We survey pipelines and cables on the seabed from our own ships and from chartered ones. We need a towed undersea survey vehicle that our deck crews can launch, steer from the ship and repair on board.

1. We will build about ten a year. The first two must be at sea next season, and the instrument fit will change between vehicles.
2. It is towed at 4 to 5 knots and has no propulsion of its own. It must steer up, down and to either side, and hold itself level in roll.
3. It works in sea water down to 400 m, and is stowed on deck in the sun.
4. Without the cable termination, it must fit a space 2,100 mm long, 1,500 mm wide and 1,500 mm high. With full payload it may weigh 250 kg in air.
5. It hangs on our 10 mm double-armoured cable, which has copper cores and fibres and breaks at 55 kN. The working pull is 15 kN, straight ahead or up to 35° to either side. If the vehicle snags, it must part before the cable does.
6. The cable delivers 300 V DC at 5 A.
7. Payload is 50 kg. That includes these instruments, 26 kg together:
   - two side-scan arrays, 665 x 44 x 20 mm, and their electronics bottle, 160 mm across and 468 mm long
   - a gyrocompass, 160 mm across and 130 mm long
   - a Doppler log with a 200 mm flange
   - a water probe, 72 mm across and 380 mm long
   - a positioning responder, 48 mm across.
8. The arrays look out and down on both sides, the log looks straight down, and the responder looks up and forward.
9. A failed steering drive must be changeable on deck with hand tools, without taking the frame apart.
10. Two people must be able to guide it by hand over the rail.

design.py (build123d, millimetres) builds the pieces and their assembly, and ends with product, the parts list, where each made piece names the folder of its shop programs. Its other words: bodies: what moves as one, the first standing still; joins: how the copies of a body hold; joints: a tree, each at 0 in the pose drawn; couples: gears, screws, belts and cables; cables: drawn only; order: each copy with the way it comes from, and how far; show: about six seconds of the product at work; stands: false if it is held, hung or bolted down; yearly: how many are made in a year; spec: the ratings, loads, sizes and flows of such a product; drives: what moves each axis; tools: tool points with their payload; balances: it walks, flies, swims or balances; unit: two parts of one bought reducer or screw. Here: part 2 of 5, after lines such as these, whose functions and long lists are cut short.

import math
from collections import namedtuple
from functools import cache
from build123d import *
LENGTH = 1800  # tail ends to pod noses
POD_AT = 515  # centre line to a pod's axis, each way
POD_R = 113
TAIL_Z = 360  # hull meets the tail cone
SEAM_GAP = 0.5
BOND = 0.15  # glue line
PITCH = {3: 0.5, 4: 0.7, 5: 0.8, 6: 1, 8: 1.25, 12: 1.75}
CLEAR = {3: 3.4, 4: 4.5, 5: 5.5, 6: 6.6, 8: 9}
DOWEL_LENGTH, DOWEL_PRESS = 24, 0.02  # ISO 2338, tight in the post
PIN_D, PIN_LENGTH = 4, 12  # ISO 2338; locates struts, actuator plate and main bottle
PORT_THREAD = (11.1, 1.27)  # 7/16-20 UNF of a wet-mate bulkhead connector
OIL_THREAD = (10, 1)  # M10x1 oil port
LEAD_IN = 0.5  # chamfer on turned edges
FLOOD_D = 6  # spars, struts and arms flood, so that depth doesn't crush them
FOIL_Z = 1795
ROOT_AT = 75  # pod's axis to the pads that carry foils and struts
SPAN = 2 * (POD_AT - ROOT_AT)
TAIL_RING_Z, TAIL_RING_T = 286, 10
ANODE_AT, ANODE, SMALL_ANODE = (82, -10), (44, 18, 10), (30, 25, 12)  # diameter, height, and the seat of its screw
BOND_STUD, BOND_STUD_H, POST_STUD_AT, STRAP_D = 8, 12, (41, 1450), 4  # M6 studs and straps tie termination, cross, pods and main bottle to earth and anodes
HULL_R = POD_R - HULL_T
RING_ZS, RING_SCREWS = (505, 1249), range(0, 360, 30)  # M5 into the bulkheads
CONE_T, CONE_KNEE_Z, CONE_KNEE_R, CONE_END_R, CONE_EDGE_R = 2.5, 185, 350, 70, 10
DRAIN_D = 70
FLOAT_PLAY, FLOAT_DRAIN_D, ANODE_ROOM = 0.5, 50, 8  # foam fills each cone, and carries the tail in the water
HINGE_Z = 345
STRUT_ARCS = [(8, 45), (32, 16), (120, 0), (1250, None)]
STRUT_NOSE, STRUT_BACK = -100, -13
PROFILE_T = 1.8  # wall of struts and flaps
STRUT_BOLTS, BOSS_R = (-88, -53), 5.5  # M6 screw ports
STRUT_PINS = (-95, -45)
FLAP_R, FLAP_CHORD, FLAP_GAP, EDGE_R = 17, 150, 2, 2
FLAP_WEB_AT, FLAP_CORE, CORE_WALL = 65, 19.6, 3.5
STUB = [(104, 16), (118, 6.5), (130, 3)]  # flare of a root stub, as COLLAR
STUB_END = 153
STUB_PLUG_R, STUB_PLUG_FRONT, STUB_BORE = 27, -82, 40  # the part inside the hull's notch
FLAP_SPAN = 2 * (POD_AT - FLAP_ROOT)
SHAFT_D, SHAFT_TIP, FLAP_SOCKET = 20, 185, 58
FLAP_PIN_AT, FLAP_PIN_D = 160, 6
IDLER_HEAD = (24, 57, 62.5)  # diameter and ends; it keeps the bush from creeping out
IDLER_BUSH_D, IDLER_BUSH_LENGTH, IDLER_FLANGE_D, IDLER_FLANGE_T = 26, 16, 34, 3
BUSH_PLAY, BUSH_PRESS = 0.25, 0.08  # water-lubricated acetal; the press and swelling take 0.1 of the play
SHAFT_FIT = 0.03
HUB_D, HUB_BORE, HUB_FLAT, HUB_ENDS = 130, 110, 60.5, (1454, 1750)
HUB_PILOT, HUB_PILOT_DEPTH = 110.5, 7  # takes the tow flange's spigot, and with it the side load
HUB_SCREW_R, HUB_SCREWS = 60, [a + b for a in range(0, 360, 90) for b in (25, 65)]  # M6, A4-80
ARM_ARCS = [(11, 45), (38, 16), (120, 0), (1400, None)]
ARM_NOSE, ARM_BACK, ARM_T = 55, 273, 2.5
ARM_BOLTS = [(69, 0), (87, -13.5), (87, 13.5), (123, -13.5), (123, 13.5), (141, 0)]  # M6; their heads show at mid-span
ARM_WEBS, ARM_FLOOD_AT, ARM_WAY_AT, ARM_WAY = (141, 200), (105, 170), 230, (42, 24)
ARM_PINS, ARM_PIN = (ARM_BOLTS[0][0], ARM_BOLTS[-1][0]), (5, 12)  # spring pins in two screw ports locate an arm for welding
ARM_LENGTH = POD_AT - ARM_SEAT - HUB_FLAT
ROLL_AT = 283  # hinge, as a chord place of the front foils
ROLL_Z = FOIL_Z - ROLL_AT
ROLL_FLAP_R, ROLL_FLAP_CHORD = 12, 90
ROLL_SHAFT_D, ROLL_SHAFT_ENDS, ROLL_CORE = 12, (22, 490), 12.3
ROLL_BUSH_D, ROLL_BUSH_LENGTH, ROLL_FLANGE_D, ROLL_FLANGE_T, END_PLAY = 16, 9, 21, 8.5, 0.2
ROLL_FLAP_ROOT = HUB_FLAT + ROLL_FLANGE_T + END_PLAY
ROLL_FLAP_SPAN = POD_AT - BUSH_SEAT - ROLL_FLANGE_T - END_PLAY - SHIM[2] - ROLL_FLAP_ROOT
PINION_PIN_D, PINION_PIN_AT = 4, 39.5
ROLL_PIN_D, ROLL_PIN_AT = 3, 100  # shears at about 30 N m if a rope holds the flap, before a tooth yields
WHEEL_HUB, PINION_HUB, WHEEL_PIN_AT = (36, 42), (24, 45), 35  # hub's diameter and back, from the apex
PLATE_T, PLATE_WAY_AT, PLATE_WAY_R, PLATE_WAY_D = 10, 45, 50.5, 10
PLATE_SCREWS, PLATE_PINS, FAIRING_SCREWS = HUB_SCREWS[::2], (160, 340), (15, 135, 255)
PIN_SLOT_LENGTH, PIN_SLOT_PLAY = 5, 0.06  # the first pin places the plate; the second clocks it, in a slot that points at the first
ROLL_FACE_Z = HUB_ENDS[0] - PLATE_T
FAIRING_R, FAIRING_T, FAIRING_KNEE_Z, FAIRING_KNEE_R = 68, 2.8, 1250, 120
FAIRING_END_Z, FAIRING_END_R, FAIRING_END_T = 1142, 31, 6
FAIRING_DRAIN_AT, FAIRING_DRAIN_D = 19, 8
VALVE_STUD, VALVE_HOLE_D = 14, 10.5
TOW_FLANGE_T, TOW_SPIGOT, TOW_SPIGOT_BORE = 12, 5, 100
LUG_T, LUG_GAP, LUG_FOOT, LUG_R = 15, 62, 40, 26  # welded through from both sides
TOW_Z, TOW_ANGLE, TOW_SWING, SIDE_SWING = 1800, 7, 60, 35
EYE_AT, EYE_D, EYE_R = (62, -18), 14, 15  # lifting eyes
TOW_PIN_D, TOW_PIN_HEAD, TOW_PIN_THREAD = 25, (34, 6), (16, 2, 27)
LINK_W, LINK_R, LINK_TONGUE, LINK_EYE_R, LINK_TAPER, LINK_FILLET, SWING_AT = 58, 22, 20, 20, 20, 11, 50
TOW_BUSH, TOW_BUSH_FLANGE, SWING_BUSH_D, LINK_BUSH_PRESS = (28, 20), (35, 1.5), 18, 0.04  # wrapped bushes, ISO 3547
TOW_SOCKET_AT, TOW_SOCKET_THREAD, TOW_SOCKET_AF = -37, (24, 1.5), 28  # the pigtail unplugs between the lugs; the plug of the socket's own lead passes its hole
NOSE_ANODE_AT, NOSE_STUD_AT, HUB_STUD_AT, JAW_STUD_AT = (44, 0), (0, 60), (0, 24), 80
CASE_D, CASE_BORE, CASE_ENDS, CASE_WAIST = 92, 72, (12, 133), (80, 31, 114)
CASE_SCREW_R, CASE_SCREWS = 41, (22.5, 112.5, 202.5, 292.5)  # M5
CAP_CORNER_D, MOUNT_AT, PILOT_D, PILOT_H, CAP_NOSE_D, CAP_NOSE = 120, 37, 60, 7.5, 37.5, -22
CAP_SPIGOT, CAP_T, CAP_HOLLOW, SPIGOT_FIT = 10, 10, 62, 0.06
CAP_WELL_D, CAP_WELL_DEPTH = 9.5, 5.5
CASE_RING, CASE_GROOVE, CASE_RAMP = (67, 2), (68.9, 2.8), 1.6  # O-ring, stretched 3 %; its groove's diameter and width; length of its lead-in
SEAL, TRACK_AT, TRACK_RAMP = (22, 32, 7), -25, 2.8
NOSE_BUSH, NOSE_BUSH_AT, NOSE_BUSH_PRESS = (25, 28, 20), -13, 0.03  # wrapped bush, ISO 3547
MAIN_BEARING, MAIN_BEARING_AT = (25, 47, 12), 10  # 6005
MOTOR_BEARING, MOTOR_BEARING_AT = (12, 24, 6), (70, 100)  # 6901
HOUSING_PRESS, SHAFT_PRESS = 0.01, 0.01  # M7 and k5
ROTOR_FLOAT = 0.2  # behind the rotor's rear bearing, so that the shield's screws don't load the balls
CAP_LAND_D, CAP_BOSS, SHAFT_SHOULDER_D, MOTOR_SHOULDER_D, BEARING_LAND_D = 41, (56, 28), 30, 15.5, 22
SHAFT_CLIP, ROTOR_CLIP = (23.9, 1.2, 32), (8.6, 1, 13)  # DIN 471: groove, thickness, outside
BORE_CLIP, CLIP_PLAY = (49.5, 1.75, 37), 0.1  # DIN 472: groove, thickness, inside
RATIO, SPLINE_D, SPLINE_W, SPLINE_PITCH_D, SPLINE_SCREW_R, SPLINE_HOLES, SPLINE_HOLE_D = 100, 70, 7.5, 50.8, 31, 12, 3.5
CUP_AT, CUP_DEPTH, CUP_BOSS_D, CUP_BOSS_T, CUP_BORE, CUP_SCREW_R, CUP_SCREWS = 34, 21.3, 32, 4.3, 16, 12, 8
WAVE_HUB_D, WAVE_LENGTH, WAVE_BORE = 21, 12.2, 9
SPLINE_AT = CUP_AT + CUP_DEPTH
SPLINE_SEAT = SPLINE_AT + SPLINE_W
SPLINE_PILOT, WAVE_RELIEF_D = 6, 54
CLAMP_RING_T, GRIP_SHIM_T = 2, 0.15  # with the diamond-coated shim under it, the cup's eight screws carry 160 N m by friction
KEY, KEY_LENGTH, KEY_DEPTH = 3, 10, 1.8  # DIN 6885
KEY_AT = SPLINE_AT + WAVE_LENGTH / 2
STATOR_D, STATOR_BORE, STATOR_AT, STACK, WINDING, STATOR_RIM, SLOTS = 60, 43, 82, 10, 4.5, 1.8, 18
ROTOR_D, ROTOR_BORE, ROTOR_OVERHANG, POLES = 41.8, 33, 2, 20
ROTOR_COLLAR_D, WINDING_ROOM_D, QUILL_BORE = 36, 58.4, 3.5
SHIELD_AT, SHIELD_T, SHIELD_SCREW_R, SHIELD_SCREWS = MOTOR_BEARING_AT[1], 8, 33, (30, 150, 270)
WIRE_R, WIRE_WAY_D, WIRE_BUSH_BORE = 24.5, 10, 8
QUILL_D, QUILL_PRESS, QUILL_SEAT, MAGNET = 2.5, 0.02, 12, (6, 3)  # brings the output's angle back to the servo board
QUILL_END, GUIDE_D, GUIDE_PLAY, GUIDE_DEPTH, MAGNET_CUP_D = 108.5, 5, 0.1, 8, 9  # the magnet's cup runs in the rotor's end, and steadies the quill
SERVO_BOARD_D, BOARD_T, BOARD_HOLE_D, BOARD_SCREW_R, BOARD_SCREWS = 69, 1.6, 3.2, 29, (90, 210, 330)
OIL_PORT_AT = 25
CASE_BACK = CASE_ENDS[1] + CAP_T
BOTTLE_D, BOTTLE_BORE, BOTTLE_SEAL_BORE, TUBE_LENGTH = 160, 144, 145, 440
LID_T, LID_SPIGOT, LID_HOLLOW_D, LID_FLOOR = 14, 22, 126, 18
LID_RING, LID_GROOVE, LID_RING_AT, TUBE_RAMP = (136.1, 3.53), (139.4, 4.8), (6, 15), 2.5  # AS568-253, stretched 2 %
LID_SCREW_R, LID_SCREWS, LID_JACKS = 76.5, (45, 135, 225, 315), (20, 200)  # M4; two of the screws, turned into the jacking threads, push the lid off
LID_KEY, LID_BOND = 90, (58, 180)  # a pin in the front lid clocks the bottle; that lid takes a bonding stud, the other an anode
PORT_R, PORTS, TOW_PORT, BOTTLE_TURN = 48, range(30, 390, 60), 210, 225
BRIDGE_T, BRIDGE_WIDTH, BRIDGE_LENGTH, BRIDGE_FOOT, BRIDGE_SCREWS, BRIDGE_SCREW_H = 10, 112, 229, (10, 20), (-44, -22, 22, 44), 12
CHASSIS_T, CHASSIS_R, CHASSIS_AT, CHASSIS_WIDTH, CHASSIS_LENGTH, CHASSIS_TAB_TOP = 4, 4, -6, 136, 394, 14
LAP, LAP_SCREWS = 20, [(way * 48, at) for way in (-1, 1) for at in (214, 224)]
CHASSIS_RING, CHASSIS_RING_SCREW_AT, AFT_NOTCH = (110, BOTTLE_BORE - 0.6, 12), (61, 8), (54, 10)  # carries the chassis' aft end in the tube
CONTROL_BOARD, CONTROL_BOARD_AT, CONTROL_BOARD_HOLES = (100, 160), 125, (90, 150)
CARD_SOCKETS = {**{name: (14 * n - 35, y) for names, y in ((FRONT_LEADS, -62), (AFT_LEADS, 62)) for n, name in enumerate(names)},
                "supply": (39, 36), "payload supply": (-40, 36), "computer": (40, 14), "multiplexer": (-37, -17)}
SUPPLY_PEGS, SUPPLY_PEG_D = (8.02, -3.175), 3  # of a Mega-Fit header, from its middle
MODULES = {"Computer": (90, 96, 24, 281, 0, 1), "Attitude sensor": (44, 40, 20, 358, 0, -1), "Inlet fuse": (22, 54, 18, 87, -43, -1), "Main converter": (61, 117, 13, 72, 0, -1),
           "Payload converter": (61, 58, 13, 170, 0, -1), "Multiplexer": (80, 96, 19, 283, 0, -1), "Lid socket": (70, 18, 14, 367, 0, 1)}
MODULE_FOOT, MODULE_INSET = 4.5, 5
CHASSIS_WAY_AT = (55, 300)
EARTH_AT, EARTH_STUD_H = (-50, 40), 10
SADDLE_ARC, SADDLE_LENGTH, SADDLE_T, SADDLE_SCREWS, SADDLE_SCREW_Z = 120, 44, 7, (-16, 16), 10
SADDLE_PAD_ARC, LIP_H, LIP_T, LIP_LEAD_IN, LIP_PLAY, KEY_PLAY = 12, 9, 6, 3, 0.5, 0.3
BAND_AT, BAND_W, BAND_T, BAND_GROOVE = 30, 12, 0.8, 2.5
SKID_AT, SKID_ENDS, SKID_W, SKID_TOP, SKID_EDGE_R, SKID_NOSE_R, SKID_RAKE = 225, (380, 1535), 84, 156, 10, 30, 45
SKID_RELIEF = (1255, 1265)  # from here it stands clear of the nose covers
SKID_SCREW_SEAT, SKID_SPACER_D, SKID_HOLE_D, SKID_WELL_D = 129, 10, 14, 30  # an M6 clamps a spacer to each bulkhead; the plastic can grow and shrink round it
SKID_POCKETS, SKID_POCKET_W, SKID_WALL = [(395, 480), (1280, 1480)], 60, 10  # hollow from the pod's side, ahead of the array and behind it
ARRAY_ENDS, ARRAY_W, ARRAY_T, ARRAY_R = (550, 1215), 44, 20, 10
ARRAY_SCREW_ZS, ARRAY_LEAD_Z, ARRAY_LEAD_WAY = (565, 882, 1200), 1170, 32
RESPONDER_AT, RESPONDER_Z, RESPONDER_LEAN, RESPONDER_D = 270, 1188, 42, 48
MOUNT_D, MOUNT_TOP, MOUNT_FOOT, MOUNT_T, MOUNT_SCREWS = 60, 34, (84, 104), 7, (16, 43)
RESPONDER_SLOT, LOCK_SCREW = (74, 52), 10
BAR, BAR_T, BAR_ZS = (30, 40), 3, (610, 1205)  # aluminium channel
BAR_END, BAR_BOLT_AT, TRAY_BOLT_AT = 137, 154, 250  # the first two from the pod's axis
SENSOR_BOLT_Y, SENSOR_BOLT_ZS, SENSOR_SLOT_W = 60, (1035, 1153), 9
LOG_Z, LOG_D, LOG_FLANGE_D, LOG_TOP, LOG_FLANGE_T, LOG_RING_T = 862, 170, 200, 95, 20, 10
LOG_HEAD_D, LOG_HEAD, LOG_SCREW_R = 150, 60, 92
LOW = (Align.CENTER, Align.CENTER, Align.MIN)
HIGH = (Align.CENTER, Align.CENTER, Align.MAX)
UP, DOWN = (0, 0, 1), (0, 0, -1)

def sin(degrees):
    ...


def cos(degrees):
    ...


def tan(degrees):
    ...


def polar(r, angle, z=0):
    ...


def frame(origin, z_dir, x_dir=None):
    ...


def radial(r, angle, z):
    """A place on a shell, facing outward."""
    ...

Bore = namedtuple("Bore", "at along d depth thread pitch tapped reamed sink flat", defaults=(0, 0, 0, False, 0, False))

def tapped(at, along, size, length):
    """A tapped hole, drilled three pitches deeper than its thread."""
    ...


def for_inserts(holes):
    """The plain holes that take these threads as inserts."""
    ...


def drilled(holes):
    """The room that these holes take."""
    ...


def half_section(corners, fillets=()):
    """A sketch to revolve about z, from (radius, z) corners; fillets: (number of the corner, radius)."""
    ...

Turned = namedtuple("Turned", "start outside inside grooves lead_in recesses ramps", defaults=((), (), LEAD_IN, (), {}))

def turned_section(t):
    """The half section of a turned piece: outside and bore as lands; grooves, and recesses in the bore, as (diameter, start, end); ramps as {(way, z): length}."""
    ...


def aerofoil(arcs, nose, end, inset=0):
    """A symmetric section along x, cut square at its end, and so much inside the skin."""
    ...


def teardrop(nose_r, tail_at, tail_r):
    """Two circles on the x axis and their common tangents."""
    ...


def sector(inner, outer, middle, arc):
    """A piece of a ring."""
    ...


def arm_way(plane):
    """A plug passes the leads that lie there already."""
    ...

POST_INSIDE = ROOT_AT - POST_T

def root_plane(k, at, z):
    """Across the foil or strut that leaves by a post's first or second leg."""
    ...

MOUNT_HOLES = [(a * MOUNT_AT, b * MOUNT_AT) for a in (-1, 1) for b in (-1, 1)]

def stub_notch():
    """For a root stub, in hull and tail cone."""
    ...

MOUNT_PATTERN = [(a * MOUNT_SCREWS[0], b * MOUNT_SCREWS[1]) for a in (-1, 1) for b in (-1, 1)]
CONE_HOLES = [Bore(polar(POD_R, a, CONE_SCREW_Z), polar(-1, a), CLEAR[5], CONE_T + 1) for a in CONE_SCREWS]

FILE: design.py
def cone_line(inset):
    """The cone's flank from its drain to its rim, so much inside the skin."""
    slope = math.degrees(math.atan2(POD_R - CONE_END_R, CONE_KNEE_Z))
    with BuildLine() as line:
        FilletPolyline((DRAIN_D / 2, inset), (CONE_END_R - inset * tan(45 - slope / 2), inset), (POD_R - inset, CONE_KNEE_Z + inset * tan(slope / 2)), (POD_R - inset, TAIL_Z - SEAM_GAP),
                       radius=[CONE_EDGE_R - inset, CONE_KNEE_R - inset])
    return line.wire()


def make_tail_cone():
    outer, inner = cone_line(0), cone_line(CONE_T)
    with BuildPart() as cone:
        with BuildSketch(Plane.XZ):
            with BuildLine():
                add([outer, inner])
                for end in (0, 1):
                    Line(outer @ end, inner @ end)
            make_face()
        revolve(axis=Axis.Z)
        for n in (0, 1):
            extrude(root_plane(n, POD_R, HINGE_Z) * stub_notch(), 20, both=True, mode=Mode.SUBTRACT)
        add(drilled(CONE_HOLES), mode=Mode.SUBTRACT)
    return cone.part


def make_tail_float():
    """Shut in between cone and tail ring."""
    flank_line = cone_line(CONE_T + FLOAT_PLAY)
    with BuildPart() as block:
        with BuildSketch(Plane.XZ):
            with BuildLine():
                add(flank_line)
                Polyline(flank_line @ 0, (FLOAT_DRAIN_D / 2, (flank_line @ 0).Y), (FLOAT_DRAIN_D / 2, (flank_line @ 1).Y), flank_line @ 1)
            make_face()
        revolve(axis=Axis.Z)
        split(bisect_by=Plane.XY.offset(TAIL_RING_Z), keep=Keep.BOTTOM)
        with Locations((*ANODE_AT, TAIL_RING_Z)):
            Cylinder(ANODE[0] / 2 + ANODE_ROOM, ANODE[1] + ANODE_ROOM, align=HIGH, mode=Mode.SUBTRACT)
    return block.part


BAND_R = HULL_R - BAND_GROOVE
SADDLE_HOLES = [tapped(polar(HULL_R, a, SADDLE_SCREW_Z), polar(-1, a), 5, 9) for a in SADDLE_SCREWS]
LIP_R, LIP_ARC = BOTTLE_D / 2 - LIP_H, SADDLE_SCREWS[1] - SADDLE_SCREWS[0] + SADDLE_PAD_ARC


@cache
def make_saddle():
    with BuildPart() as saddle:
        with BuildSketch():
            add(sector(HULL_R - SADDLE_T, HULL_R, 0, SADDLE_ARC))
            for a in (*SADDLE_SCREWS, *(way * (SADDLE_ARC - SADDLE_PAD_ARC) / 2 for way in (-1, 1))):
                add(sector(BOTTLE_D / 2, HULL_R - SADDLE_T, a, SADDLE_PAD_ARC))
        extrude(amount=SADDLE_LENGTH, dir=UP)
        lip = half_section([(LIP_R, -LIP_T), (HULL_R, -LIP_T), (HULL_R, 0), (LIP_R + LIP_LEAD_IN, 0), (LIP_R, -LIP_LEAD_IN)])
        revolve(Rot(0, 0, -LIP_ARC / 2) * lip, Axis.Z, LIP_ARC)  # axial stop
        extrude(Plane.XY.offset(BAND_AT) * sector(BAND_R, POD_R, 0, 180), BAND_W / 2 + 1, both=True, mode=Mode.SUBTRACT)
        add(drilled(for_inserts(SADDLE_HOLES)), mode=Mode.SUBTRACT)
    return saddle.part


def make_key_saddle():
    """Its notch takes the main bottle's pin, so that the attitude sensor always goes back the same way up."""
    half = (PIN_D + KEY_PLAY) / 2
    side = [(LIP_R - LIP_LEAD_IN, half + 2 * LIP_LEAD_IN), (LIP_R + LIP_LEAD_IN, half), (BOTTLE_D / 2, half)]
    with BuildPart() as saddle:
        add(make_saddle())
        with BuildSketch():
            Polygon(*((x, -y) for x, y in side), *side[::-1], align=None)
        extrude(amount=-LIP_T, mode=Mode.SUBTRACT)
    return saddle.part


ARRAY_FLOOR = SKID_TOP - ARRAY_T
SKID_FOOT = math.sqrt(POD_R**2 - (SKID_W / 2) ** 2)
SKID_HOLES = [hole for z in RING_ZS for hole in (
    Bore((SKID_TOP, 0, z), (-1, 0, 0), SKID_WELL_D, SKID_TOP - SKID_SCREW_SEAT, flat=True), Bore((SKID_SCREW_SEAT, 0, z), (-1, 0, 0), SKID_HOLE_D, SKID_SCREW_SEAT - POD_R + 1))]
ARRAY_HOLES = [*(tapped((ARRAY_FLOOR, 0, z), (-1, 0, 0), 6, 15) for z in ARRAY_SCREW_ZS), Bore((ARRAY_FLOOR, 0, ARRAY_LEAD_Z), (-1, 0, 0), ARRAY_LEAD_WAY, ARRAY_FLOOR - POD_R + 2)]


def array_outline(play):
    with BuildSketch(Plane.YZ.offset(ARRAY_FLOOR)) as sketch:
        with Locations((0, sum(ARRAY_ENDS) / 2)):
            RectangleRounded(ARRAY_W + 2 * play, ARRAY_ENDS[1] - ARRAY_ENDS[0] + 2 * play, ARRAY_R + play)
    return sketch.sketch


def skid_plan():
    with BuildSketch() as sketch:
        with Locations((0, SKID_ENDS[0])):
            Rectangle(SKID_W, SKID_ENDS[1] - SKID_ENDS[0], align=(Align.CENTER, Align.MIN))
        fillet(sketch.vertices().group_by(Axis.Y)[-1], SKID_NOSE_R)
    return sketch.sketch


def skid_pockets():
    with BuildSketch(Plane.YZ.offset(SKID_TOP - SKID_WALL)) as sketch:
        for aft, front in SKID_POCKETS:
            with Locations((0, (aft + front) / 2)):
                RectangleRounded(SKID_POCKET_W, front - aft, 12)
    return sketch.sketch


def make_skid():
    with BuildPart() as skid:
        with BuildSketch(Plane.XY.offset(SKID_ENDS[0])) as section:
            with Locations((SKID_FOOT, 0)):
                Rectangle(SKID_TOP - SKID_FOOT, SKID_W, align=(Align.MIN, Align.CENTER))
            fillet(section.vertices().group_by(Axis.X)[-1], SKID_EDGE_R)
            with Locations(Rot(0, 0, 180)):
                Circle(POD_R, mode=Mode.SUBTRACT)
        extrude(amount=SKID_ENDS[1] - SKID_ENDS[0])
        extrude(Plane.YZ * skid_plan(), SKID_TOP + 1, dir=(1, 0, 0), mode=Mode.INTERSECT)
        split(bisect_by=Plane(origin=(POD_R + 5, 0, SKID_ENDS[1]), z_dir=(sin(SKID_RAKE), 0, cos(SKID_RAKE))), keep=Keep.BOTTOM)
        revolve(Rot(0, 0, 180) * half_section([(0, SKID_RELIEF[0]), (POD_R, SKID_RELIEF[0]), (POD_R + SEAM_GAP, SKID_RELIEF[1]), (POD_R + SEAM_GAP, LENGTH), (0, LENGTH)]), Axis.Z, mode=Mode.SUBTRACT)
        extrude(array_outline(0.5), ARRAY_T, dir=(1, 0, 0), mode=Mode.SUBTRACT)
        extrude(skid_pockets(), SKID_TOP, dir=(-1, 0, 0), mode=Mode.SUBTRACT)
        add(drilled(SKID_HOLES + ARRAY_HOLES), mode=Mode.SUBTRACT)
    return skid.part


RESPONDER_AXIS = frame((POD_R, 0, 0), (cos(RESPONDER_LEAN), 0, sin(RESPONDER_LEAN)), (sin(RESPONDER_LEAN), 0, -cos(RESPONDER_LEAN)))
LOCK_AT = RESPONDER_AXIS * frame((RESPONDER_D / 2 + LOCK_SCREW, 0, MOUNT_TOP - 10), (1, 0, 0))
RESPONDER_MOUNT_HOLES = [*(tapped(polar(POD_R, a, z), polar(1, a), 4, MOUNT_T + 1.5) for a, z in MOUNT_PATTERN),
                         tapped(tuple(LOCK_AT.position), tuple(-Plane(LOCK_AT).z_dir), 5, LOCK_SCREW + 2)]


def make_responder_mount():
    with BuildPart() as mount:
        with BuildSketch(Plane.YZ):
            RectangleRounded(*MOUNT_FOOT, 14)
        extrude(amount=2 * POD_R)
        Cylinder(POD_R + MOUNT_T, 2 * POD_R, rotation=(0, 0, 180), mode=Mode.INTERSECT)
        with Locations(RESPONDER_AXIS * Pos(0, 0, MOUNT_TOP)):
            Cylinder(MOUNT_D / 2, 2 * MOUNT_TOP + 10, align=HIGH)
        with Locations(LOCK_AT):
            Cylinder(6, LOCK_SCREW, align=HIGH)
        with Locations(RESPONDER_AXIS):
            Cylinder(RESPONDER_D / 2 + 0.2, 2 * POD_R, mode=Mode.SUBTRACT)
        Cylinder(POD_R, 2 * POD_R, rotation=(0, 0, 180), mode=Mode.SUBTRACT)
        add(drilled(for_inserts(RESPONDER_MOUNT_HOLES)), mode=Mode.SUBTRACT)
    return mount.part


# ---------------------------------------------------------------- struts, arms and flaps: x aft, z along the span


def fixed_section(arcs, nose, back, hinge, flap_r, wall, ports, webs, pins=()):
    """A hollow aerofoil with screw ports and webs, whose back closes round a flap's nose."""
    with BuildSketch() as voids:
        add(aerofoil(arcs, nose, back - 2 * wall, wall))
        with Locations((hinge, 0)):
            Circle(flap_r + FLAP_GAP + wall, mode=Mode.SUBTRACT)
        with Locations((ports[0][0] + 3, 0)):
            Rectangle(100, 100, align=(Align.MAX, Align.CENTER), mode=Mode.SUBTRACT)
        with Locations(*ports):
            Circle(BOSS_R, mode=Mode.SUBTRACT)
        for x in pins:
            with Locations((x, 0)):
                Circle(PIN_D, mode=Mode.SUBTRACT)
        for x, y in ports:
            if y:
                with Locations((x, math.copysign(abs(y) + BOSS_R, y))):
                    Rectangle(2 * BOSS_R - 1, 2 * BOSS_R, mode=Mode.SUBTRACT)
        with Locations(*[(x, 0) for x in webs]):
            Rectangle(wall, 100, mode=Mode.SUBTRACT)
    with BuildSketch() as sketch:
        add(aerofoil(arcs, nose, back))
        with Locations((hinge, 0)):
            Circle(flap_r + FLAP_GAP, mode=Mode.SUBTRACT)
        add(voids.sketch, mode=Mode.SUBTRACT)
        with Locations(*ports):
            Circle((6 - PITCH[6]) / 2, mode=Mode.SUBTRACT)
    return sketch.sketch


def flap_section(nose_r, chord, core, webs):
    inner_r = nose_r - PROFILE_T
    with BuildSketch() as voids:
        add(teardrop(inner_r, (chord - EDGE_R) * (inner_r - 1.5) / (nose_r - EDGE_R), 1.5))
        Circle(core / 2 + CORE_WALL, mode=Mode.SUBTRACT)
        with Locations((5, 0)):
            Rectangle(100, 100, align=(Align.MAX, Align.CENTER), mode=Mode.SUBTRACT)
        for x in webs:
            with Locations((x, 0)):
                Rectangle(PROFILE_T, 100, mode=Mode.SUBTRACT)
    with BuildSketch() as sketch:
        add(teardrop(nose_r, chord - EDGE_R, EDGE_R))
        add(voids.sketch, mode=Mode.SUBTRACT)
        Circle(core / 2, mode=Mode.SUBTRACT)
    return sketch.sketch


def strut_section():
    return fixed_section(STRUT_ARCS, STRUT_NOSE, STRUT_BACK, 0, FLAP_R, PROFILE_T, [(x, 0) for x in STRUT_BOLTS], STRUT_BOLTS[1:], STRUT_PINS)


STRUT_HOLES = [*(tapped((x, 0, way * SPAN / 2), (0, 0, -way), 6, 20) for x in STRUT_BOLTS for way in (-1, 1)),
               *(Bore((x, 0, way * SPAN / 2), (0, 0, -way), PIN_D, PIN_LENGTH / 2 + 2, reamed=True) for x in STRUT_PINS for way in (-1, 1))]


def make_strut():
    with BuildPart() as strut:
        extrude(strut_section(), SPAN / 2, both=True)
        add(drilled(STRUT_HOLES), mode=Mode.SUBTRACT)
    return strut.part


def rear_flap_section():
    return flap_section(FLAP_R, FLAP_CHORD, FLAP_CORE, [FLAP_WEB_AT])


REAR_FLAP_HOLES = [hole for way in (-1, 1) for hole in (
    Bore((0, FLAP_R, way * (POD_AT - FLAP_PIN_AT)), (0, -1, 0), FLAP_PIN_D, 2 * FLAP_R + 1),
    Bore((0, 0, way * FLAP_SPAN / 2), (0, 0, -way), SHAFT_D, FLAP_SOCKET, reamed=True))]


def make_rear_flap():
    with BuildPart() as flap:
        extrude(rear_flap_section(), FLAP_SPAN / 2, both=True)
        add(drilled(REAR_FLAP_HOLES), mode=Mode.SUBTRACT)
    return flap.part


def make_root_stub():
    """z counts from the pod's axis."""
    with BuildPart() as stub:
        loft([Plane.XY.offset(at) * aerofoil(STRUT_ARCS, STRUT_NOSE, STUB_END, -height) for at, height in STUB])
        Cylinder(POD_R + 0.3, 4 * POD_R, rotation=(0, 90, 0), mode=Mode.SUBTRACT)
        with BuildSketch(Plane.XY.offset(ROOT_AT)):
            SlotCenterPoint((STUB_PLUG_FRONT / 2, 0), (0, 0), 2 * STUB_PLUG_R)
        extrude(amount=POD_R + 1 - ROOT_AT)
        extrude(aerofoil(STRUT_ARCS, STRUT_NOSE, STRUT_BACK + BOND, -BOND), POD_AT, dir=UP, mode=Mode.SUBTRACT)
        Cylinder(STUB_BORE / 2, POD_R - 10, align=LOW, mode=Mode.SUBTRACT)  # room for the actuator's nose, or the bush
        Cylinder(SHAFT_D / 2 + 1, POD_AT, align=LOW, mode=Mode.SUBTRACT)
    return stub.part


def arm_section():
    return fixed_section(ARM_ARCS, ARM_NOSE, ARM_BACK, ROLL_AT, ROLL_FLAP_R, ARM_T, ARM_BOLTS, ARM_WEBS)


ARM_HOLES = [tapped((x, y, ARM_LENGTH), DOWN, 6, 18) for x, y in ARM_BOLTS]


def make_cross_arm():
    with BuildPart() as arm:
        extrude(arm_section(), ARM_LENGTH, dir=UP)
        add(drilled(ARM_HOLES), mode=Mode.SUBTRACT)
    return arm.part


def roll_flap_section():
    return flap_section(ROLL_FLAP_R, ROLL_FLAP_CHORD, ROLL_CORE, [])


ROLL_FLAP_HOLES = [Bore((0, ROLL_FLAP_R, ROLL_PIN_AT - ROLL_FLAP_ROOT), (0, -1, 0), ROLL_PIN_D, 2 * ROLL_FLAP_R + 1)]


def make_roll_flap():
    with BuildPart() as flap:
        extrude(roll_flap_section(), ROLL_FLAP_SPAN, dir=UP)
        add(drilled(ROLL_FLAP_HOLES), mode=Mode.SUBTRACT)
    return flap.part


ROLL_SHAFT = Turned(ROLL_SHAFT_ENDS[0], [(ROLL_SHAFT_D, ROLL_SHAFT_ENDS[1])])
ROLL_SHAFT_HOLES = [Bore((ROLL_SHAFT_D / 2, 0, PINION_PIN_AT), (-1, 0, 0), PINION_PIN_D, ROLL_SHAFT_D + 1), Bore((0, ROLL_SHAFT_D / 2, ROLL_PIN_AT), (0, -1, 0), ROLL_PIN_D, ROLL_SHAFT_D + 1),
                    tapped((0, 0, ROLL_SHAFT_ENDS[1]), DOWN, 5, 8)]  # for a puller


def make_roll_shaft():
    with BuildPart() as shaft:
        revolve(turned_section(ROLL_SHAFT), Axis.Z)
        add(drilled(ROLL_SHAFT_HOLES), mode=Mode.SUBTRACT)
    return shaft.part


IDLER_SHAFT = Turned(IDLER_HEAD[1], [(IDLER_HEAD[0], IDLER_HEAD[2]), (SHAFT_D - SHAFT_FIT, SHAFT_TIP)], lead_in=1)
IDLER_SHAFT_HOLES = [Bore((0, SHAFT_D / 2, FLAP_PIN_AT), (0, -1, 0), FLAP_PIN_D, SHAFT_D + 1)]


def make_idler_shaft():
    with BuildPart() as shaft:
        revolve(turned_section(IDLER_SHAFT), Axis.Z)
        add(drilled(IDLER_SHAFT_HOLES), mode=Mode.SUBTRACT)
    return shaft.part


IDLER_BUSH = Turned(-IDLER_FLANGE_T, [(IDLER_FLANGE_D, 0), (IDLER_BUSH_D + BUSH_PRESS, IDLER_BUSH_LENGTH)], [(SHAFT_D + BUSH_PLAY, IDLER_BUSH_LENGTH)])
ROLL_BUSH = Turned(-ROLL_FLANGE_T, [(ROLL_FLANGE_D, 0), (ROLL_BUSH_D + BUSH_PRESS, ROLL_BUSH_LENGTH)], [(ROLL_SHAFT_D + BUSH_PLAY, ROLL_BUSH_LENGTH)])


def make_idler_bush():
    with BuildPart() as bush:
        revolve(turned_section(IDLER_BUSH), Axis.Z)
    return bush.part


def make_roll_bush():
    with BuildPart() as bush:
        revolve(turned_section(ROLL_BUSH), Axis.Z)
    return bush.part


# ---------------------------------------------------------------- centre body and tow fitting

HUB = Turned(HUB_ENDS[0], [(HUB_D, HUB_ENDS[1])], [(HUB_BORE, HUB_ENDS[1] - HUB_PILOT_DEPTH), (HUB_PILOT, HUB_ENDS[1])], ramps={(-1, HUB_ENDS[1] - HUB_PILOT_DEPTH): 1})
HUB_SIDE_HOLES = [hole for a in range(0, 360, 90) for hole in (
    Bore(polar(HUB_FLAT, a, ROLL_Z), polar(-1, a), ROLL_BUSH_D, 9, reamed=True), *(Bore(polar(HUB_FLAT, a, FOIL_Z - x), polar(-1, a), ARM_PIN[0], 9) for x in ARM_PINS),
    *(Bore(polar(HUB_FLAT, a, FOIL_Z - x), polar(-1, a), FLOOD_D, 9) for x in ARM_FLOOD_AT))]
HUB_END_HOLES = [*(tapped(polar(HUB_SCREW_R, a, HUB_ENDS[1]), DOWN, 6, 18) for a in HUB_SCREWS), *(tapped(polar(HUB_SCREW_R, a, HUB_ENDS[0]), UP, 6, 18) for a in PLATE_SCREWS),
                 *(Bore(polar(HUB_SCREW_R, a, HUB_ENDS[0]), UP, PIN_D - DOWEL_PRESS, PIN_LENGTH / 2 + 1, reamed=True) for a in PLATE_PINS)]
HUB_WAYS, HUB_WAY_DEPTH = [Plane(radial(HUB_FLAT, a, FOIL_Z - ARM_WAY_AT)) for a in range(0, 360, 90)], 9


def make_hub():
    with BuildPart() as hub:
        revolve(turned_section(HUB), Axis.Z)
        Box(2 * HUB_FLAT, 2 * HUB_FLAT, LENGTH, align=LOW, mode=Mode.INTERSECT)  # a flat for each arm
        for plane in HUB_WAYS:
            extrude(arm_way(plane), -HUB_WAY_DEPTH, mode=Mode.SUBTRACT)
        add(drilled(HUB_SIDE_HOLES + HUB_END_HOLES), mode=Mode.SUBTRACT)
    return hub.part


ACTUATOR_PLATE_HOLES = [*(tapped(polar(MOUNT_AT * math.sqrt(2), a, PLATE_T), DOWN, 5, PLATE_T + 2) for a in range(0, 360, 90)),
                        *(Bore(polar(HUB_SCREW_R, a, PLATE_T), DOWN, CLEAR[6], PLATE_T + 1) for a in PLATE_SCREWS)]
ACTUATOR_PLATE_RIM_HOLES = [tapped(polar(HUB_D / 2, a, PLATE_T / 2), polar(-1, a), 4, 10) for a in FAIRING_SCREWS]
ACTUATOR_PILOT = Bore((0, 0, PLATE_T), DOWN, PILOT_D, PLATE_T + 1, reamed=True)
ACTUATOR_PLATE_PIN_HOLE = Bore(polar(HUB_SCREW_R, PLATE_PINS[0], PLATE_T), DOWN, PIN_D, PLATE_T + 1, reamed=True)


def actuator_plate_outline():
    with BuildSketch() as sketch:
        Circle(HUB_D / 2)
        with PolarLocations(HUB_D / 2, 2, PLATE_WAY_AT):
            SlotCenterToCenter(HUB_D - 2 * PLATE_WAY_R, PLATE_WAY_D, mode=Mode.SUBTRACT)  # lead and hose are laid in from the rim
    return sketch.sketch


def pin_slot():
    with BuildSketch(Plane.XY.offset(PLATE_T)) as sketch:
        with PolarLocations(HUB_SCREW_R, 1, PLATE_PINS[1]):
            SlotOverall(PIN_SLOT_LENGTH, PIN_D + PIN_SLOT_PLAY)
    return sketch.sketch


def make_actuator_plate():
    with BuildPart() as plate:
        extrude(actuator_plate_outline(), PLATE_T, dir=UP)
        extrude(pin_slot(), PLATE_T, dir=DOWN, mode=Mode.SUBTRACT)
        add(drilled([ACTUATOR_PILOT, ACTUATOR_PLATE_PIN_HOLE, *ACTUATOR_PLATE_HOLES, *ACTUATOR_PLATE_RIM_HOLES]), mode=Mode.SUBTRACT)
    return plate.part


def make_centre_fairing():
    inner, front = FAIRING_R - FAIRING_T, HUB_ENDS[0] + 1
    with BuildPart() as fairing:
        revolve(half_section([(0, FAIRING_END_Z), (FAIRING_END_R, FAIRING_END_Z), (FAIRING_R, FAIRING_KNEE_Z), (FAIRING_R, front - 2), (inner + 1, front), (inner, front),
                              (inner, FAIRING_KNEE_Z + 0.5), (FAIRING_END_R - 0.9, FAIRING_END_Z + FAIRING_END_T), (0, FAIRING_END_Z + FAIRING_END_T)],
                             [(1, 5), (2, FAIRING_KNEE_R), (6, FAIRING_KNEE_R - FAIRING_T), (7, 2)]), Axis.Z)
        add(drilled([Bore((0, 0, FAIRING_END_Z), UP, VALVE_HOLE_D, FAIRING_END_T + 1), *(Bore(polar(FAIRING_DRAIN_AT, a, FAIRING_END_Z), UP, FAIRING_DRAIN_D, FAIRING_END_T + 1) for a in (90, 270)),
                     *(Bore(polar(FAIRING_R, a, ROLL_FACE_Z + PLATE_T / 2), polar(-1, a), CLEAR[4], FAIRING_T + 1) for a in FAIRING_SCREWS)]), mode=Mode.SUBTRACT)
    return fairing.part


TOW_FLANGE = Turned(-TOW_SPIGOT, [(HUB_PILOT - 0.06, 0), (HUB_D + 4, TOW_FLANGE_T)], [(TOW_SPIGOT_BORE, 0), (0, TOW_FLANGE_T)])
TOW_FLANGE_HOLES = [*(Bore(polar(HUB_SCREW_R, a, TOW_FLANGE_T), DOWN, CLEAR[6], TOW_FLANGE_T + 1) for a in HUB_SCREWS), tapped((TOW_SOCKET_AT, 0, TOW_FLANGE_T), DOWN, TOW_SOCKET_THREAD, TOW_FLANGE_T + 3),
                    *(tapped((*at, TOW_FLANGE_T), DOWN, 6, TOW_FLANGE_T + 2) for at in (NOSE_ANODE_AT, NOSE_STUD_AT, HUB_STUD_AT))]


def make_tow_flange():
    with BuildPart() as flange:
        revolve(turned_section(TOW_FLANGE), Axis.Z)
        add(drilled(TOW_FLANGE_HOLES), mode=Mode.SUBTRACT)
    return flange.part


def tow_lug_outline():
    """The pivot is the origin, and y points forward."""
    foot, (x, y) = HUB_ENDS[1] + TOW_FLANGE_T - TOW_Z, EYE_AT
    with BuildSketch() as sketch:
        Polygon((-LUG_FOOT, foot), (LUG_FOOT, foot), (x, y - EYE_R), (x, y + EYE_R), (-x, y + EYE_R), (-x, y - EYE_R), align=None)
        with Locations(Rot(0, 0, 270)):
            Circle(LUG_R)
        with Locations((-x, y), (x, y)):
            Circle(EYE_R)
        fillet([v for v in sketch.vertices() if abs(v.Y - y - EYE_R) < 0.01 and abs(v.X) < x - 1], 8)
    return sketch.sketch


TOW_LUG_HOLES = [Bore((0, 0, LUG_T), DOWN, TOW_PIN_D, LUG_T + 1, reamed=True)]
LIFTING_EYES = [Bore((way * EYE_AT[0], EYE_AT[1], LUG_T), DOWN, EYE_D, LUG_T + 1) for way in (-1, 1)]


def make_tow_lug():
    with BuildPart() as lug:
        extrude(tow_lug_outline(), LUG_T, dir=UP)
        add(drilled(TOW_LUG_HOLES + LIFTING_EYES), mode=Mode.SUBTRACT)
    return lug.part


TOW_LINK_HOLES = [Bore((0, 0, LINK_W), DOWN, TOW_BUSH[0], LINK_W + 1, reamed=True), Bore((SWING_AT, LINK_TONGUE / 2, LINK_W / 2), (0, -1, 0), SWING_BUSH_D, LINK_TONGUE + 1, reamed=True)]

def tow_link_outline():
    """Along the tow pin: the barrel and its tongue."""
    with BuildSketch() as sketch:
        Circle(LINK_R)
        Rectangle(SWING_AT + LINK_EYE_R + 1, LINK_TONGUE, align=(Align.MIN, Align.CENTER))
        fillet(sketch.vertices().filter_by(lambda v: abs(abs(v.Y) - LINK_TONGUE / 2) < 0.01).group_by(Axis.X)[0], LINK_FILLET)
    return sketch.sketch


def tow_link_plan():
    """Along the swing bolt: the tongue tapers to its eye."""
    x, y = SWING_AT + LINK_EYE_R * sin(LINK_TAPER), LINK_EYE_R * cos(LINK_TAPER)
    half = LINK_W / 2 + 1
    side = [(-LINK_R - 1, half), (x - (half - y) / tan(LINK_TAPER), half), (x, y)]
    with BuildSketch(Plane.XZ.shift_origin((0, 0, LINK_W / 2))) as sketch:
        with BuildLine():
            Polyline(*((a, -b) for a, b in side[::-1]), *side)
            ThreePointArc((x, y), (SWING_AT + LINK_EYE_R, 0), (x, -y))
        make_face()
    return sketch.sketch


def make_tow_link():
    with BuildPart() as link:
        extrude(tow_link_outline(), LINK_W, dir=UP)
        extrude(tow_link_plan(), LINK_R + 1, both=True, mode=Mode.INTERSECT)
        add(drilled(TOW_LINK_HOLES), mode=Mode.SUBTRACT)
    return link.part


CLEVIS_W = LUG_GAP + 2 * LUG_T
TOW_PIN_TIP = CLEVIS_W + TOW_PIN_THREAD[2]
TOW_PIN = Turned(-TOW_PIN_HEAD[1], [(TOW_PIN_HEAD[0], 0), (TOW_PIN_D - 0.04, CLEVIS_W), (TOW_PIN_THREAD[0], TOW_PIN_TIP)], grooves=[(13, CLEVIS_W + 2, CLEVIS_W + 5)], lead_in=1)
TOW_PIN_FLATS = 30


def make_tow_pin():
    with BuildPart() as pin:
        revolve(turned_section(TOW_PIN), Axis.Z)
        Box(TOW_PIN_FLATS, 2 * TOW_PIN_HEAD[0], 2 * TOW_PIN_TIP, mode=Mode.INTERSECT)  # for a spanner
    return pin.part


# ---------------------------------------------------------------- actuator: z is the depth from its mounting face

SPIGOT_D = CASE_BORE - SPIGOT_FIT
FRONT_RING_AT, REAR_RING_AT = CASE_ENDS[0] + CAP_SPIGOT / 2, CASE_ENDS[1] - CAP_SPIGOT / 2


def groove(size, middle):
    return (size[0], middle - size[1] / 2, middle + size[1] / 2)


HOUSING = Turned(CASE_ENDS[0], [(CASE_D, CASE_ENDS[1])],
                 [(CASE_BORE, SPLINE_SEAT - SPLINE_PILOT), (SPLINE_D + 0.02, SPLINE_SEAT), (WAVE_RELIEF_D, SPLINE_SEAT + 1), (BEARING_LAND_D, MOTOR_BEARING_AT[0]),
                  (MOTOR_BEARING[1] - HOUSING_PRESS, MOTOR_BEARING_AT[0] + MOTOR_BEARING[2]), (WINDING_ROOM_D, STATOR_AT), (STATOR_D + 0.06, SHIELD_AT), (CASE_BORE, CASE_ENDS[1])],
                 [CASE_WAIST], lead_in=0.8, ramps={(-1, z): CASE_RAMP for z in CASE_ENDS})
SPLINE_SCREWS = range(0, 360, 360 // SPLINE_HOLES)
HOUSING_HOLES = [*(tapped(polar(CASE_SCREW_R, a, z), way, 5, 13) for a in CASE_SCREWS for z, way in zip(CASE_ENDS, (UP, DOWN))),
                 *(tapped(polar(SPLINE_SCREW_R, a, SPLINE_SEAT), UP, 3, 9.5) for a in SPLINE_SCREWS), *(tapped(polar(SHIELD_SCREW_R, a, SHIELD_AT), DOWN, 3, 7.5) for a in SHIELD_SCREWS)]


def make_actuator_housing():
    with BuildPart() as housing:
        revolve(turned_section(HOUSING), Axis.Z)
        add(drilled(HOUSING_HOLES), mode=Mode.SUBTRACT)
    return housing.part


SEAL_AT, NOSE_BUSH_END, SHAFT_SHOULDER = CAP_NOSE + LEAD_IN, NOSE_BUSH_AT + NOSE_BUSH[2], MAIN_BEARING_AT + MAIN_BEARING[2]
FRONT_CAP = Turned(CAP_NOSE, [(CAP_NOSE_D, -PILOT_H), (PILOT_D - 0.04, 0), (CAP_CORNER_D, CASE_ENDS[0]), (SPIGOT_D, CASE_ENDS[0] + CAP_SPIGOT), CAP_BOSS],
                   [(SEAL[1] - HOUSING_PRESS, SEAL_AT + SEAL[2]), (NOSE_BUSH[1], NOSE_BUSH_END), (CAP_LAND_D, MAIN_BEARING_AT), (MAIN_BEARING[1] - HOUSING_PRESS, CAP_BOSS[1])],
                   [groove(CASE_GROOVE, FRONT_RING_AT)], recesses=[(BORE_CLIP[0], SHAFT_SHOULDER, SHAFT_SHOULDER + BORE_CLIP[1] + CLIP_PLAY)])
FRONT_CAP_HOLES = [*(Bore((x, y, 0), UP, CLEAR[5], CASE_ENDS[0] + 1) for x, y in MOUNT_HOLES), *(Bore(polar(CASE_SCREW_R, a), UP, CLEAR[5], CASE_ENDS[0] + 1) for a in CASE_SCREWS),
                   *(Bore(polar(CASE_SCREW_R, a), UP, CAP_WELL_D, CAP_WELL_DEPTH, flat=True) for a in CASE_SCREWS)]


def make_front_cap():
    with BuildPart() as cap:
        revolve(turned_section(FRONT_CAP), Axis.Z)
        Box(CASE_D, CASE_D, CASE_D, mode=Mode.INTERSECT)
        add(drilled(FRONT_CAP_HOLES), mode=Mode.SUBTRACT)
    return cap.part


REAR_CAP = Turned(CASE_ENDS[1] - CAP_SPIGOT, [(SPIGOT_D, CASE_ENDS[1]), (CASE_D, CASE_BACK)], [(CAP_HOLLOW, CASE_ENDS[1]), (0, CASE_BACK)], [groove(CASE_GROOVE, REAR_RING_AT)])
REAR_CAP_HOLES = [*(Bore(polar(CASE_SCREW_R, a, CASE_BACK), DOWN, CLEAR[5], CAP_T + 1) for a in CASE_SCREWS), tapped((0, 0, CASE_BACK), DOWN, PORT_THREAD, CAP_T + 2.6),
                  *(tapped((0, way * OIL_PORT_AT, CASE_BACK), DOWN, OIL_THREAD, CAP_T + 2) for way in (-1, 1))]


def make_rear_cap():
    with BuildPart() as cap:
        revolve(turned_section(REAR_CAP), Axis.Z)
        add(drilled(REAR_CAP_HOLES), mode=Mode.SUBTRACT)
    return cap.part


SHIELD_BACK = SHIELD_AT + SHIELD_T
SHIELD = Turned(SHIELD_AT, [(CASE_BORE - 0.03, SHIELD_BACK)], [(MOTOR_BEARING[1] - HOUSING_PRESS, SHIELD_AT + MOTOR_BEARING[2] + ROTOR_FLOAT), (BEARING_LAND_D, SHIELD_BACK)])
SHIELD_HOLES = [*(Bore(polar(SHIELD_SCREW_R, a, SHIELD_BACK), DOWN, CLEAR[3], SHIELD_T + 1) for a in SHIELD_SCREWS),
                *(tapped(polar(BOARD_SCREW_R, a, SHIELD_BACK), DOWN, 3, SHIELD_T + 1) for a in BOARD_SCREWS),
                *(Bore((way * WIRE_R, 0, SHIELD_BACK), DOWN, WIRE_WAY_D, SHIELD_T + 1) for way in (-1, 1))]


def make_bearing_shield():
    with BuildPart() as shield:
        revolve(turned_section(SHIELD), Axis.Z)
        add(drilled(SHIELD_HOLES), mode=Mode.SUBTRACT)
    return shield.part


ROTOR_AT = STATOR_AT - ROTOR_OVERHANG
ROTOR_END = MOTOR_BEARING_AT[1] + MOTOR_BEARING[2]
ROTOR_SHAFT = Turned(SPLINE_AT - 3, [(WAVE_BORE - 0.02, SPLINE_AT + WAVE_LENGTH), (MOTOR_BEARING[0] + SHAFT_PRESS, MOTOR_BEARING_AT[0] + MOTOR_BEARING[2]), (MOTOR_SHOULDER_D, ROTOR_AT - 2),
                                     (ROTOR_COLLAR_D, ROTOR_AT), (ROTOR_BORE - 0.04, STATOR_AT + STACK + ROTOR_OVERHANG), (MOTOR_SHOULDER_D, MOTOR_BEARING_AT[1]), (MOTOR_BEARING[0] + SHAFT_PRESS, ROTOR_END)],
                     [(QUILL_BORE, ROTOR_END - GUIDE_DEPTH), (GUIDE_D, ROTOR_END)], [(ROTOR_CLIP[0], SPLINE_AT - ROTOR_CLIP[1] - CLIP_PLAY, SPLINE_AT)], 0.3)
KEY_FLOOR = WAVE_BORE / 2 - KEY_DEPTH


def key_outline():
    with BuildSketch(Plane.XZ.offset(-KEY_FLOOR)) as sketch:
        with Locations((0, KEY_AT)):
            SlotOverall(KEY_LENGTH, KEY, rotation=90)
    return sketch.sketch


def make_rotor_shaft():
    with BuildPart() as shaft:
        revolve(turned_section(ROTOR_SHAFT), Axis.Z)
        extrude(key_outline(), KEY, dir=(0, 1, 0), mode=Mode.SUBTRACT)
    return shaft.part


SHAFT_FACE, SHAFT_END, SHAFT_CLIP_AT = CUP_AT - GRIP_SHIM_T, CUP_AT + 4, MAIN_BEARING_AT - SHAFT_CLIP[1] - CLIP_PLAY
CUP_ANGLES = [k * 360 / CUP_SCREWS for k in range(CUP_SCREWS)]
GROUND_LANDS = TIP_D, TRACK_D, JOURNAL_D, SEAT_D = SHAFT_D - SHAFT_FIT, SEAL[0], NOSE_BUSH[0] - SHAFT_FIT, MAIN_BEARING[0] + SHAFT_PRESS


def output_shaft(tip):
    lands = [(TIP_D, TRACK_AT), (TRACK_D, NOSE_BUSH_AT - 1), (JOURNAL_D, NOSE_BUSH_END + 0.5), (SEAT_D, SHAFT_SHOULDER), (SHAFT_SHOULDER_D, SHAFT_SHOULDER + 1), (CUP_BOSS_D, SHAFT_FACE), (CUP_BORE - 0.02, SHAFT_END)]
    return Turned(-tip, lands, grooves=[(SHAFT_CLIP[0], SHAFT_CLIP_AT, MAIN_BEARING_AT)], ramps={(1, TRACK_AT): TRACK_RAMP})


def output_shaft_holes(pin):
    return [*(tapped(polar(CUP_SCREW_R, a, SHAFT_FACE), DOWN, 3, 7) for a in CUP_ANGLES), Bore((0, 0, SHAFT_END), DOWN, QUILL_D, QUILL_SEAT, reamed=True),
            Bore((0, SHAFT_D / 2, -pin), (0, -1, 0), FLAP_PIN_D, SHAFT_D + 1)]


WHEEL_APEX = ROLL_Z - ROLL_FACE_Z
FLAP_DRIVE_SHAFT, FLAP_DRIVE_SHAFT_HOLES = output_shaft(SHAFT_TIP - POST_INSIDE), output_shaft_holes(FLAP_PIN_AT - POST_INSIDE)
ROLL_DRIVE_SHAFT, ROLL_DRIVE_SHAFT_HOLES = output_shaft(WHEEL_APEX - 19), output_shaft_holes(WHEEL_APEX - WHEEL_PIN_AT)


def make_flap_drive_shaft():
    with BuildPart() as shaft:
        revolve(turned_section(FLAP_DRIVE_SHAFT), Axis.Z)
        add(drilled(FLAP_DRIVE_SHAFT_HOLES), mode=Mode.SUBTRACT)
    return shaft.part


def make_roll_drive_shaft():
    with BuildPart() as shaft:
        revolve(turned_section(ROLL_DRIVE_SHAFT), Axis.Z)
        add(drilled(ROLL_DRIVE_SHAFT_HOLES), mode=Mode.SUBTRACT)
    return shaft.part


def cup_boss_outline():
    with BuildSketch() as sketch:
        Circle(CUP_BOSS_D / 2)
        Circle(CUP_BORE / 2, mode=Mode.SUBTRACT)
        with PolarLocations(CUP_SCREW_R, CUP_SCREWS):
            Circle(CLEAR[3] / 2, mode=Mode.SUBTRACT)
    return sketch.sketch


def make_clamp_ring():
    with BuildPart() as ring:
        extrude(cup_boss_outline(), CLAMP_RING_T, dir=UP)
    return ring.part


def make_friction_shim():
    with BuildPart() as shim:
        extrude(cup_boss_outline(), GRIP_SHIM_T, dir=UP)
    return shim.part


QUILL = Turned(SHAFT_END - QUILL_SEAT, [(QUILL_D + QUILL_PRESS, QUILL_END)], lead_in=0.3)
MAGNET_CUP = Turned(ROTOR_END - GUIDE_DEPTH + 1, [(GUIDE_D - GUIDE_PLAY, ROTOR_END + 1), (MAGNET_CUP_D, QUILL_END + MAGNET[1])], [(QUILL_D, QUILL_END), (MAGNET[0] + 0.1, QUILL_END + MAGNET[1])], lead_in=0.3)


def make_encoder_quill():
    with BuildPart() as quill:
        revolve(turned_section(QUILL), Axis.Z)
    return quill.part


def make_magnet_cup():
    with BuildPart() as cup:
        revolve(turned_section(MAGNET_CUP), Axis.Z)
    return cup.part


def make_servo_board():
    with BuildPart() as board:
        with BuildSketch():
            Circle(SERVO_BOARD_D / 2)
            with Locations(*[polar(BOARD_SCREW_R, a) for a in BOARD_SCREWS]):
                Circle(BOARD_HOLE_D / 2, mode=Mode.SUBTRACT)
        extrude(amount=BOARD_T)
    return board.part


# ---------------------------------------------------------------- main bottle

SEAL_BORE_LENGTH = LID_SPIGOT + 2
BOTTLE_TUBE = Turned(0, [(BOTTLE_D, TUBE_LENGTH)], [(BOTTLE_SEAL_BORE, SEAL_BORE_LENGTH), (BOTTLE_BORE, TUBE_LENGTH - SEAL_BORE_LENGTH), (BOTTLE_SEAL_BORE, TUBE_LENGTH)],
                     lead_in=1.2, ramps={(-1, z): TUBE_RAMP for z in (0, TUBE_LENGTH)})
BOTTLE_TUBE_HOLES = [tapped(polar(LID_SCREW_R, a, z), way, 4, 17.5) for a in LID_SCREWS for z, way in ((0, UP), (TUBE_LENGTH, DOWN))]


def make_bottle_tube():
    with BuildPart() as tube:
        revolve(turned_section(BOTTLE_TUBE), Axis.Z)
        add(drilled(BOTTLE_TUBE_HOLES), mode=Mode.SUBTRACT)
    return tube.part


LID_INSIDE = LID_T - LID_FLOOR
LID_PORTS = [*(polar(PORT_R, a, LID_T) for a in PORTS), (0, 0, LID_T)]
BOTTLE_LID = Turned(-LID_SPIGOT, [(BOTTLE_SEAL_BORE - 0.08, 0), (BOTTLE_D, LID_T)], [(LID_HOLLOW_D, LID_INSIDE), (0, LID_T)], [groove(LID_GROOVE, -z) for z in LID_RING_AT])
BOTTLE_LID_HOLES = [*(Bore(polar(LID_SCREW_R, a, LID_T), DOWN, CLEAR[4], LID_T) for a in LID_SCREWS), *(tapped(at, DOWN, PORT_THREAD, LID_FLOOR + 2.6) for at in LID_PORTS),
                    *(tapped(polar(LID_SCREW_R, a, LID_T), DOWN, 4, LID_T + 1.5) for a in LID_JACKS), tapped(polar(*LID_BOND, LID_T), DOWN, 6, BOND_STUD + 1.5),
                    Bore(polar(LID_SCREW_R, LID_KEY, LID_T), DOWN, PIN_D - DOWEL_PRESS, PIN_LENGTH / 2, reamed=True),
                    *(tapped((x, CHASSIS_AT + BRIDGE_SCREW_H, LID_INSIDE), UP, 5, 11.2) for x in BRIDGE_SCREWS)]


def make_bottle_lid():
    with BuildPart() as lid:
        revolve(turned_section(BOTTLE_LID), Axis.Z)
        add(drilled(BOTTLE_LID_HOLES), mode=Mode.SUBTRACT)
    return lid.part


def module_screws(name):
    """A converter is drawn down on its heat paste at all four corners."""
    width, length = MODULES[name][:2]
    return [(a * (width / 2 - MODULE_INSET), b * (length / 2 - MODULE_INSET)) for a in (-1, 1) for b in (-1, 1) if a == b or "converter" in name]


def on_bridge(name):
    return MODULES[name][3] < BRIDGE_LENGTH


def module_place(name):
    """On bridge or chassis, whose top is y = CHASSIS_AT and which run aft from the lid."""
    at, across, side = MODULES[name][3:]
    return frame((across, CHASSIS_AT - (BRIDGE_T if on_bridge(name) else CHASSIS_T) * (side < 0), -at), (0, side, 0), (side, 0, 0))


def module_holes(bridged):
    """Across the deck, and aft along it."""
    places = [(module_place(name) * Pos(x, y)).position for name in MODULES if on_bridge(name) == bridged for x, y in module_screws(name)]
    return [(p.X, -p.Z) for p in places]


DECK = frame((0, CHASSIS_AT, 0), (0, 1, 0), (1, 0, 0))
CONTROL_BOARD_PLACE = DECK * Pos(0, CONTROL_BOARD_AT)
CONTROL_BOARD_SCREWS = [(a * CONTROL_BOARD_HOLES[0] / 2, b * CONTROL_BOARD_HOLES[1] / 2) for a in (-1, 1) for b in (-1, 0, 1)]
BRIDGE_HOLES = [*(tapped((x, y, 0), DOWN, 3, BRIDGE_T + 1) for x, y in [*module_holes(True), *((x, y + CONTROL_BOARD_AT) for x, y in CONTROL_BOARD_SCREWS)]), tapped((*EARTH_AT, 0), DOWN, 4, BRIDGE_T + 1.5),
                *(tapped((x, y, -CHASSIS_T), DOWN, 4, BRIDGE_T - CHASSIS_T + 1.5) for x, y in LAP_SCREWS)]
BRIDGE_FOOT_HOLES = [*(Bore((x, 0, BRIDGE_SCREW_H), (0, 1, 0), CLEAR[5], BRIDGE_FOOT[0] + 1) for x in BRIDGE_SCREWS), Bore((0, 0, -CHASSIS_AT), (0, 1, 0), WIRE_WAY_D, BRIDGE_FOOT[0] + 1)]
CHASSIS_HOLES = [*(tapped((x, CHASSIS_AT, -y), (0, -1, 0), 3, CHASSIS_T + 1) for x, y in module_holes(False)), *(Bore((x, CHASSIS_AT, -y), (0, -1, 0), CLEAR[4], CHASSIS_T + 1) for x, y in LAP_SCREWS),
                 *(Bore((way * CHASSIS_WAY_AT[0], CHASSIS_AT, -CHASSIS_WAY_AT[1]), (0, -1, 0), WIRE_WAY_D, CHASSIS_T + 1) for way in (-1, 1))]


def bridge_plan():
    with BuildSketch() as sketch:
        Rectangle(BRIDGE_WIDTH, BRIDGE_LENGTH, align=(Align.CENTER, Align.MIN))
    return sketch.sketch


def make_heat_bridge():
    """y runs aft from the lid, and z up from the deck."""
    with BuildPart() as bridge:
        extrude(bridge_plan(), BRIDGE_T, dir=DOWN)
        Box(BRIDGE_WIDTH, *BRIDGE_FOOT, align=(Align.CENTER, Align.MIN, Align.MIN))
        with Locations((0, BRIDGE_LENGTH, 0)):
            Box(BRIDGE_WIDTH, 2 * LAP, 2 * CHASSIS_T, mode=Mode.SUBTRACT)
        add(drilled(BRIDGE_HOLES + BRIDGE_FOOT_HOLES), mode=Mode.SUBTRACT)
    return bridge.part


def folded(corners, thickness, radius):
    """The section of a bent strip: corners of its middle line, bent at an inside radius."""
    with BuildSketch() as sketch:
        with BuildLine():
            FilletPolyline(*corners, radius=radius + thickness / 2)
        trace(line_width=thickness)
    return sketch.sketch


CHASSIS_FRONT = BRIDGE_LENGTH - LAP + 0.5
CHASSIS_RING_SCREWS = [(way * CHASSIS_RING_SCREW_AT[0], CHASSIS_RING_SCREW_AT[1]) for way in (-1, 1)]


def make_chassis():
    deck, aft = CHASSIS_AT - CHASSIS_T / 2, CHASSIS_T / 2 - CHASSIS_LENGTH
    with BuildPart() as chassis:
        extrude(Plane.YZ * folded([(deck, -CHASSIS_FRONT), (deck, aft), (CHASSIS_TAB_TOP, aft)], CHASSIS_T, CHASSIS_R), CHASSIS_WIDTH / 2, both=True)
        with Locations((0, 0, -CHASSIS_LENGTH)):
            Box(2 * AFT_NOTCH[0], BOTTLE_D, 2 * AFT_NOTCH[1], mode=Mode.SUBTRACT)
        add(drilled([*CHASSIS_HOLES, *(Bore((x, y, -CHASSIS_LENGTH), UP, CLEAR[4], CHASSIS_T) for x, y in CHASSIS_RING_SCREWS)]), mode=Mode.SUBTRACT)
    return chassis.part


CHASSIS_RING_HOLES = [tapped((x, y, CHASSIS_RING[2]), DOWN, 4, CHASSIS_RING[2] + 1.5) for x, y in CHASSIS_RING_SCREWS]


def chassis_ring_outline():
    with BuildSketch() as sketch:
        Circle(CHASSIS_RING[1] / 2)
        Circle(CHASSIS_RING[0] / 2, mode=Mode.SUBTRACT)
    return sketch.sketch


def make_chassis_ring():
    with BuildPart() as ring:
        extrude(chassis_ring_outline(), CHASSIS_RING[2], dir=UP)
        add(drilled(CHASSIS_RING_HOLES), mode=Mode.SUBTRACT)
    return ring.part


def make_control_board():
    with BuildPart() as board:
        with BuildSketch():
            Rectangle(*CONTROL_BOARD)  # Eurocard, IEC 60297
            with Locations(*CONTROL_BOARD_SCREWS):
                Circle(BOARD_HOLE_D / 2, mode=Mode.SUBTRACT)
            with Locations(CARD_SOCKETS["supply"]), Locations(*[(way * SUPPLY_PEGS[0], SUPPLY_PEGS[1]) for way in (-1, 1)]):
                Circle(SUPPLY_PEG_D / 2, mode=Mode.SUBTRACT)
        extrude(amount=BOARD_T)
    return board.part


# ---------------------------------------------------------------- payload tray: x across the vehicle, y forward, z up from the tray's top

LOG_SCREWS = [(x, y + LOG_Z) for x, y, _ in (polar(LOG_SCREW_R, a) for a in (45, 135, 225, 315))]
SENSOR_BOLTS = [(way * SENSOR_BOLT_Y, z) for z in SENSOR_BOLT_ZS for way in (-1, 1)]
TRAY_BOLTS = [(way * TRAY_BOLT_AT, z) for z in BAR_ZS for way in (-1, 1)]
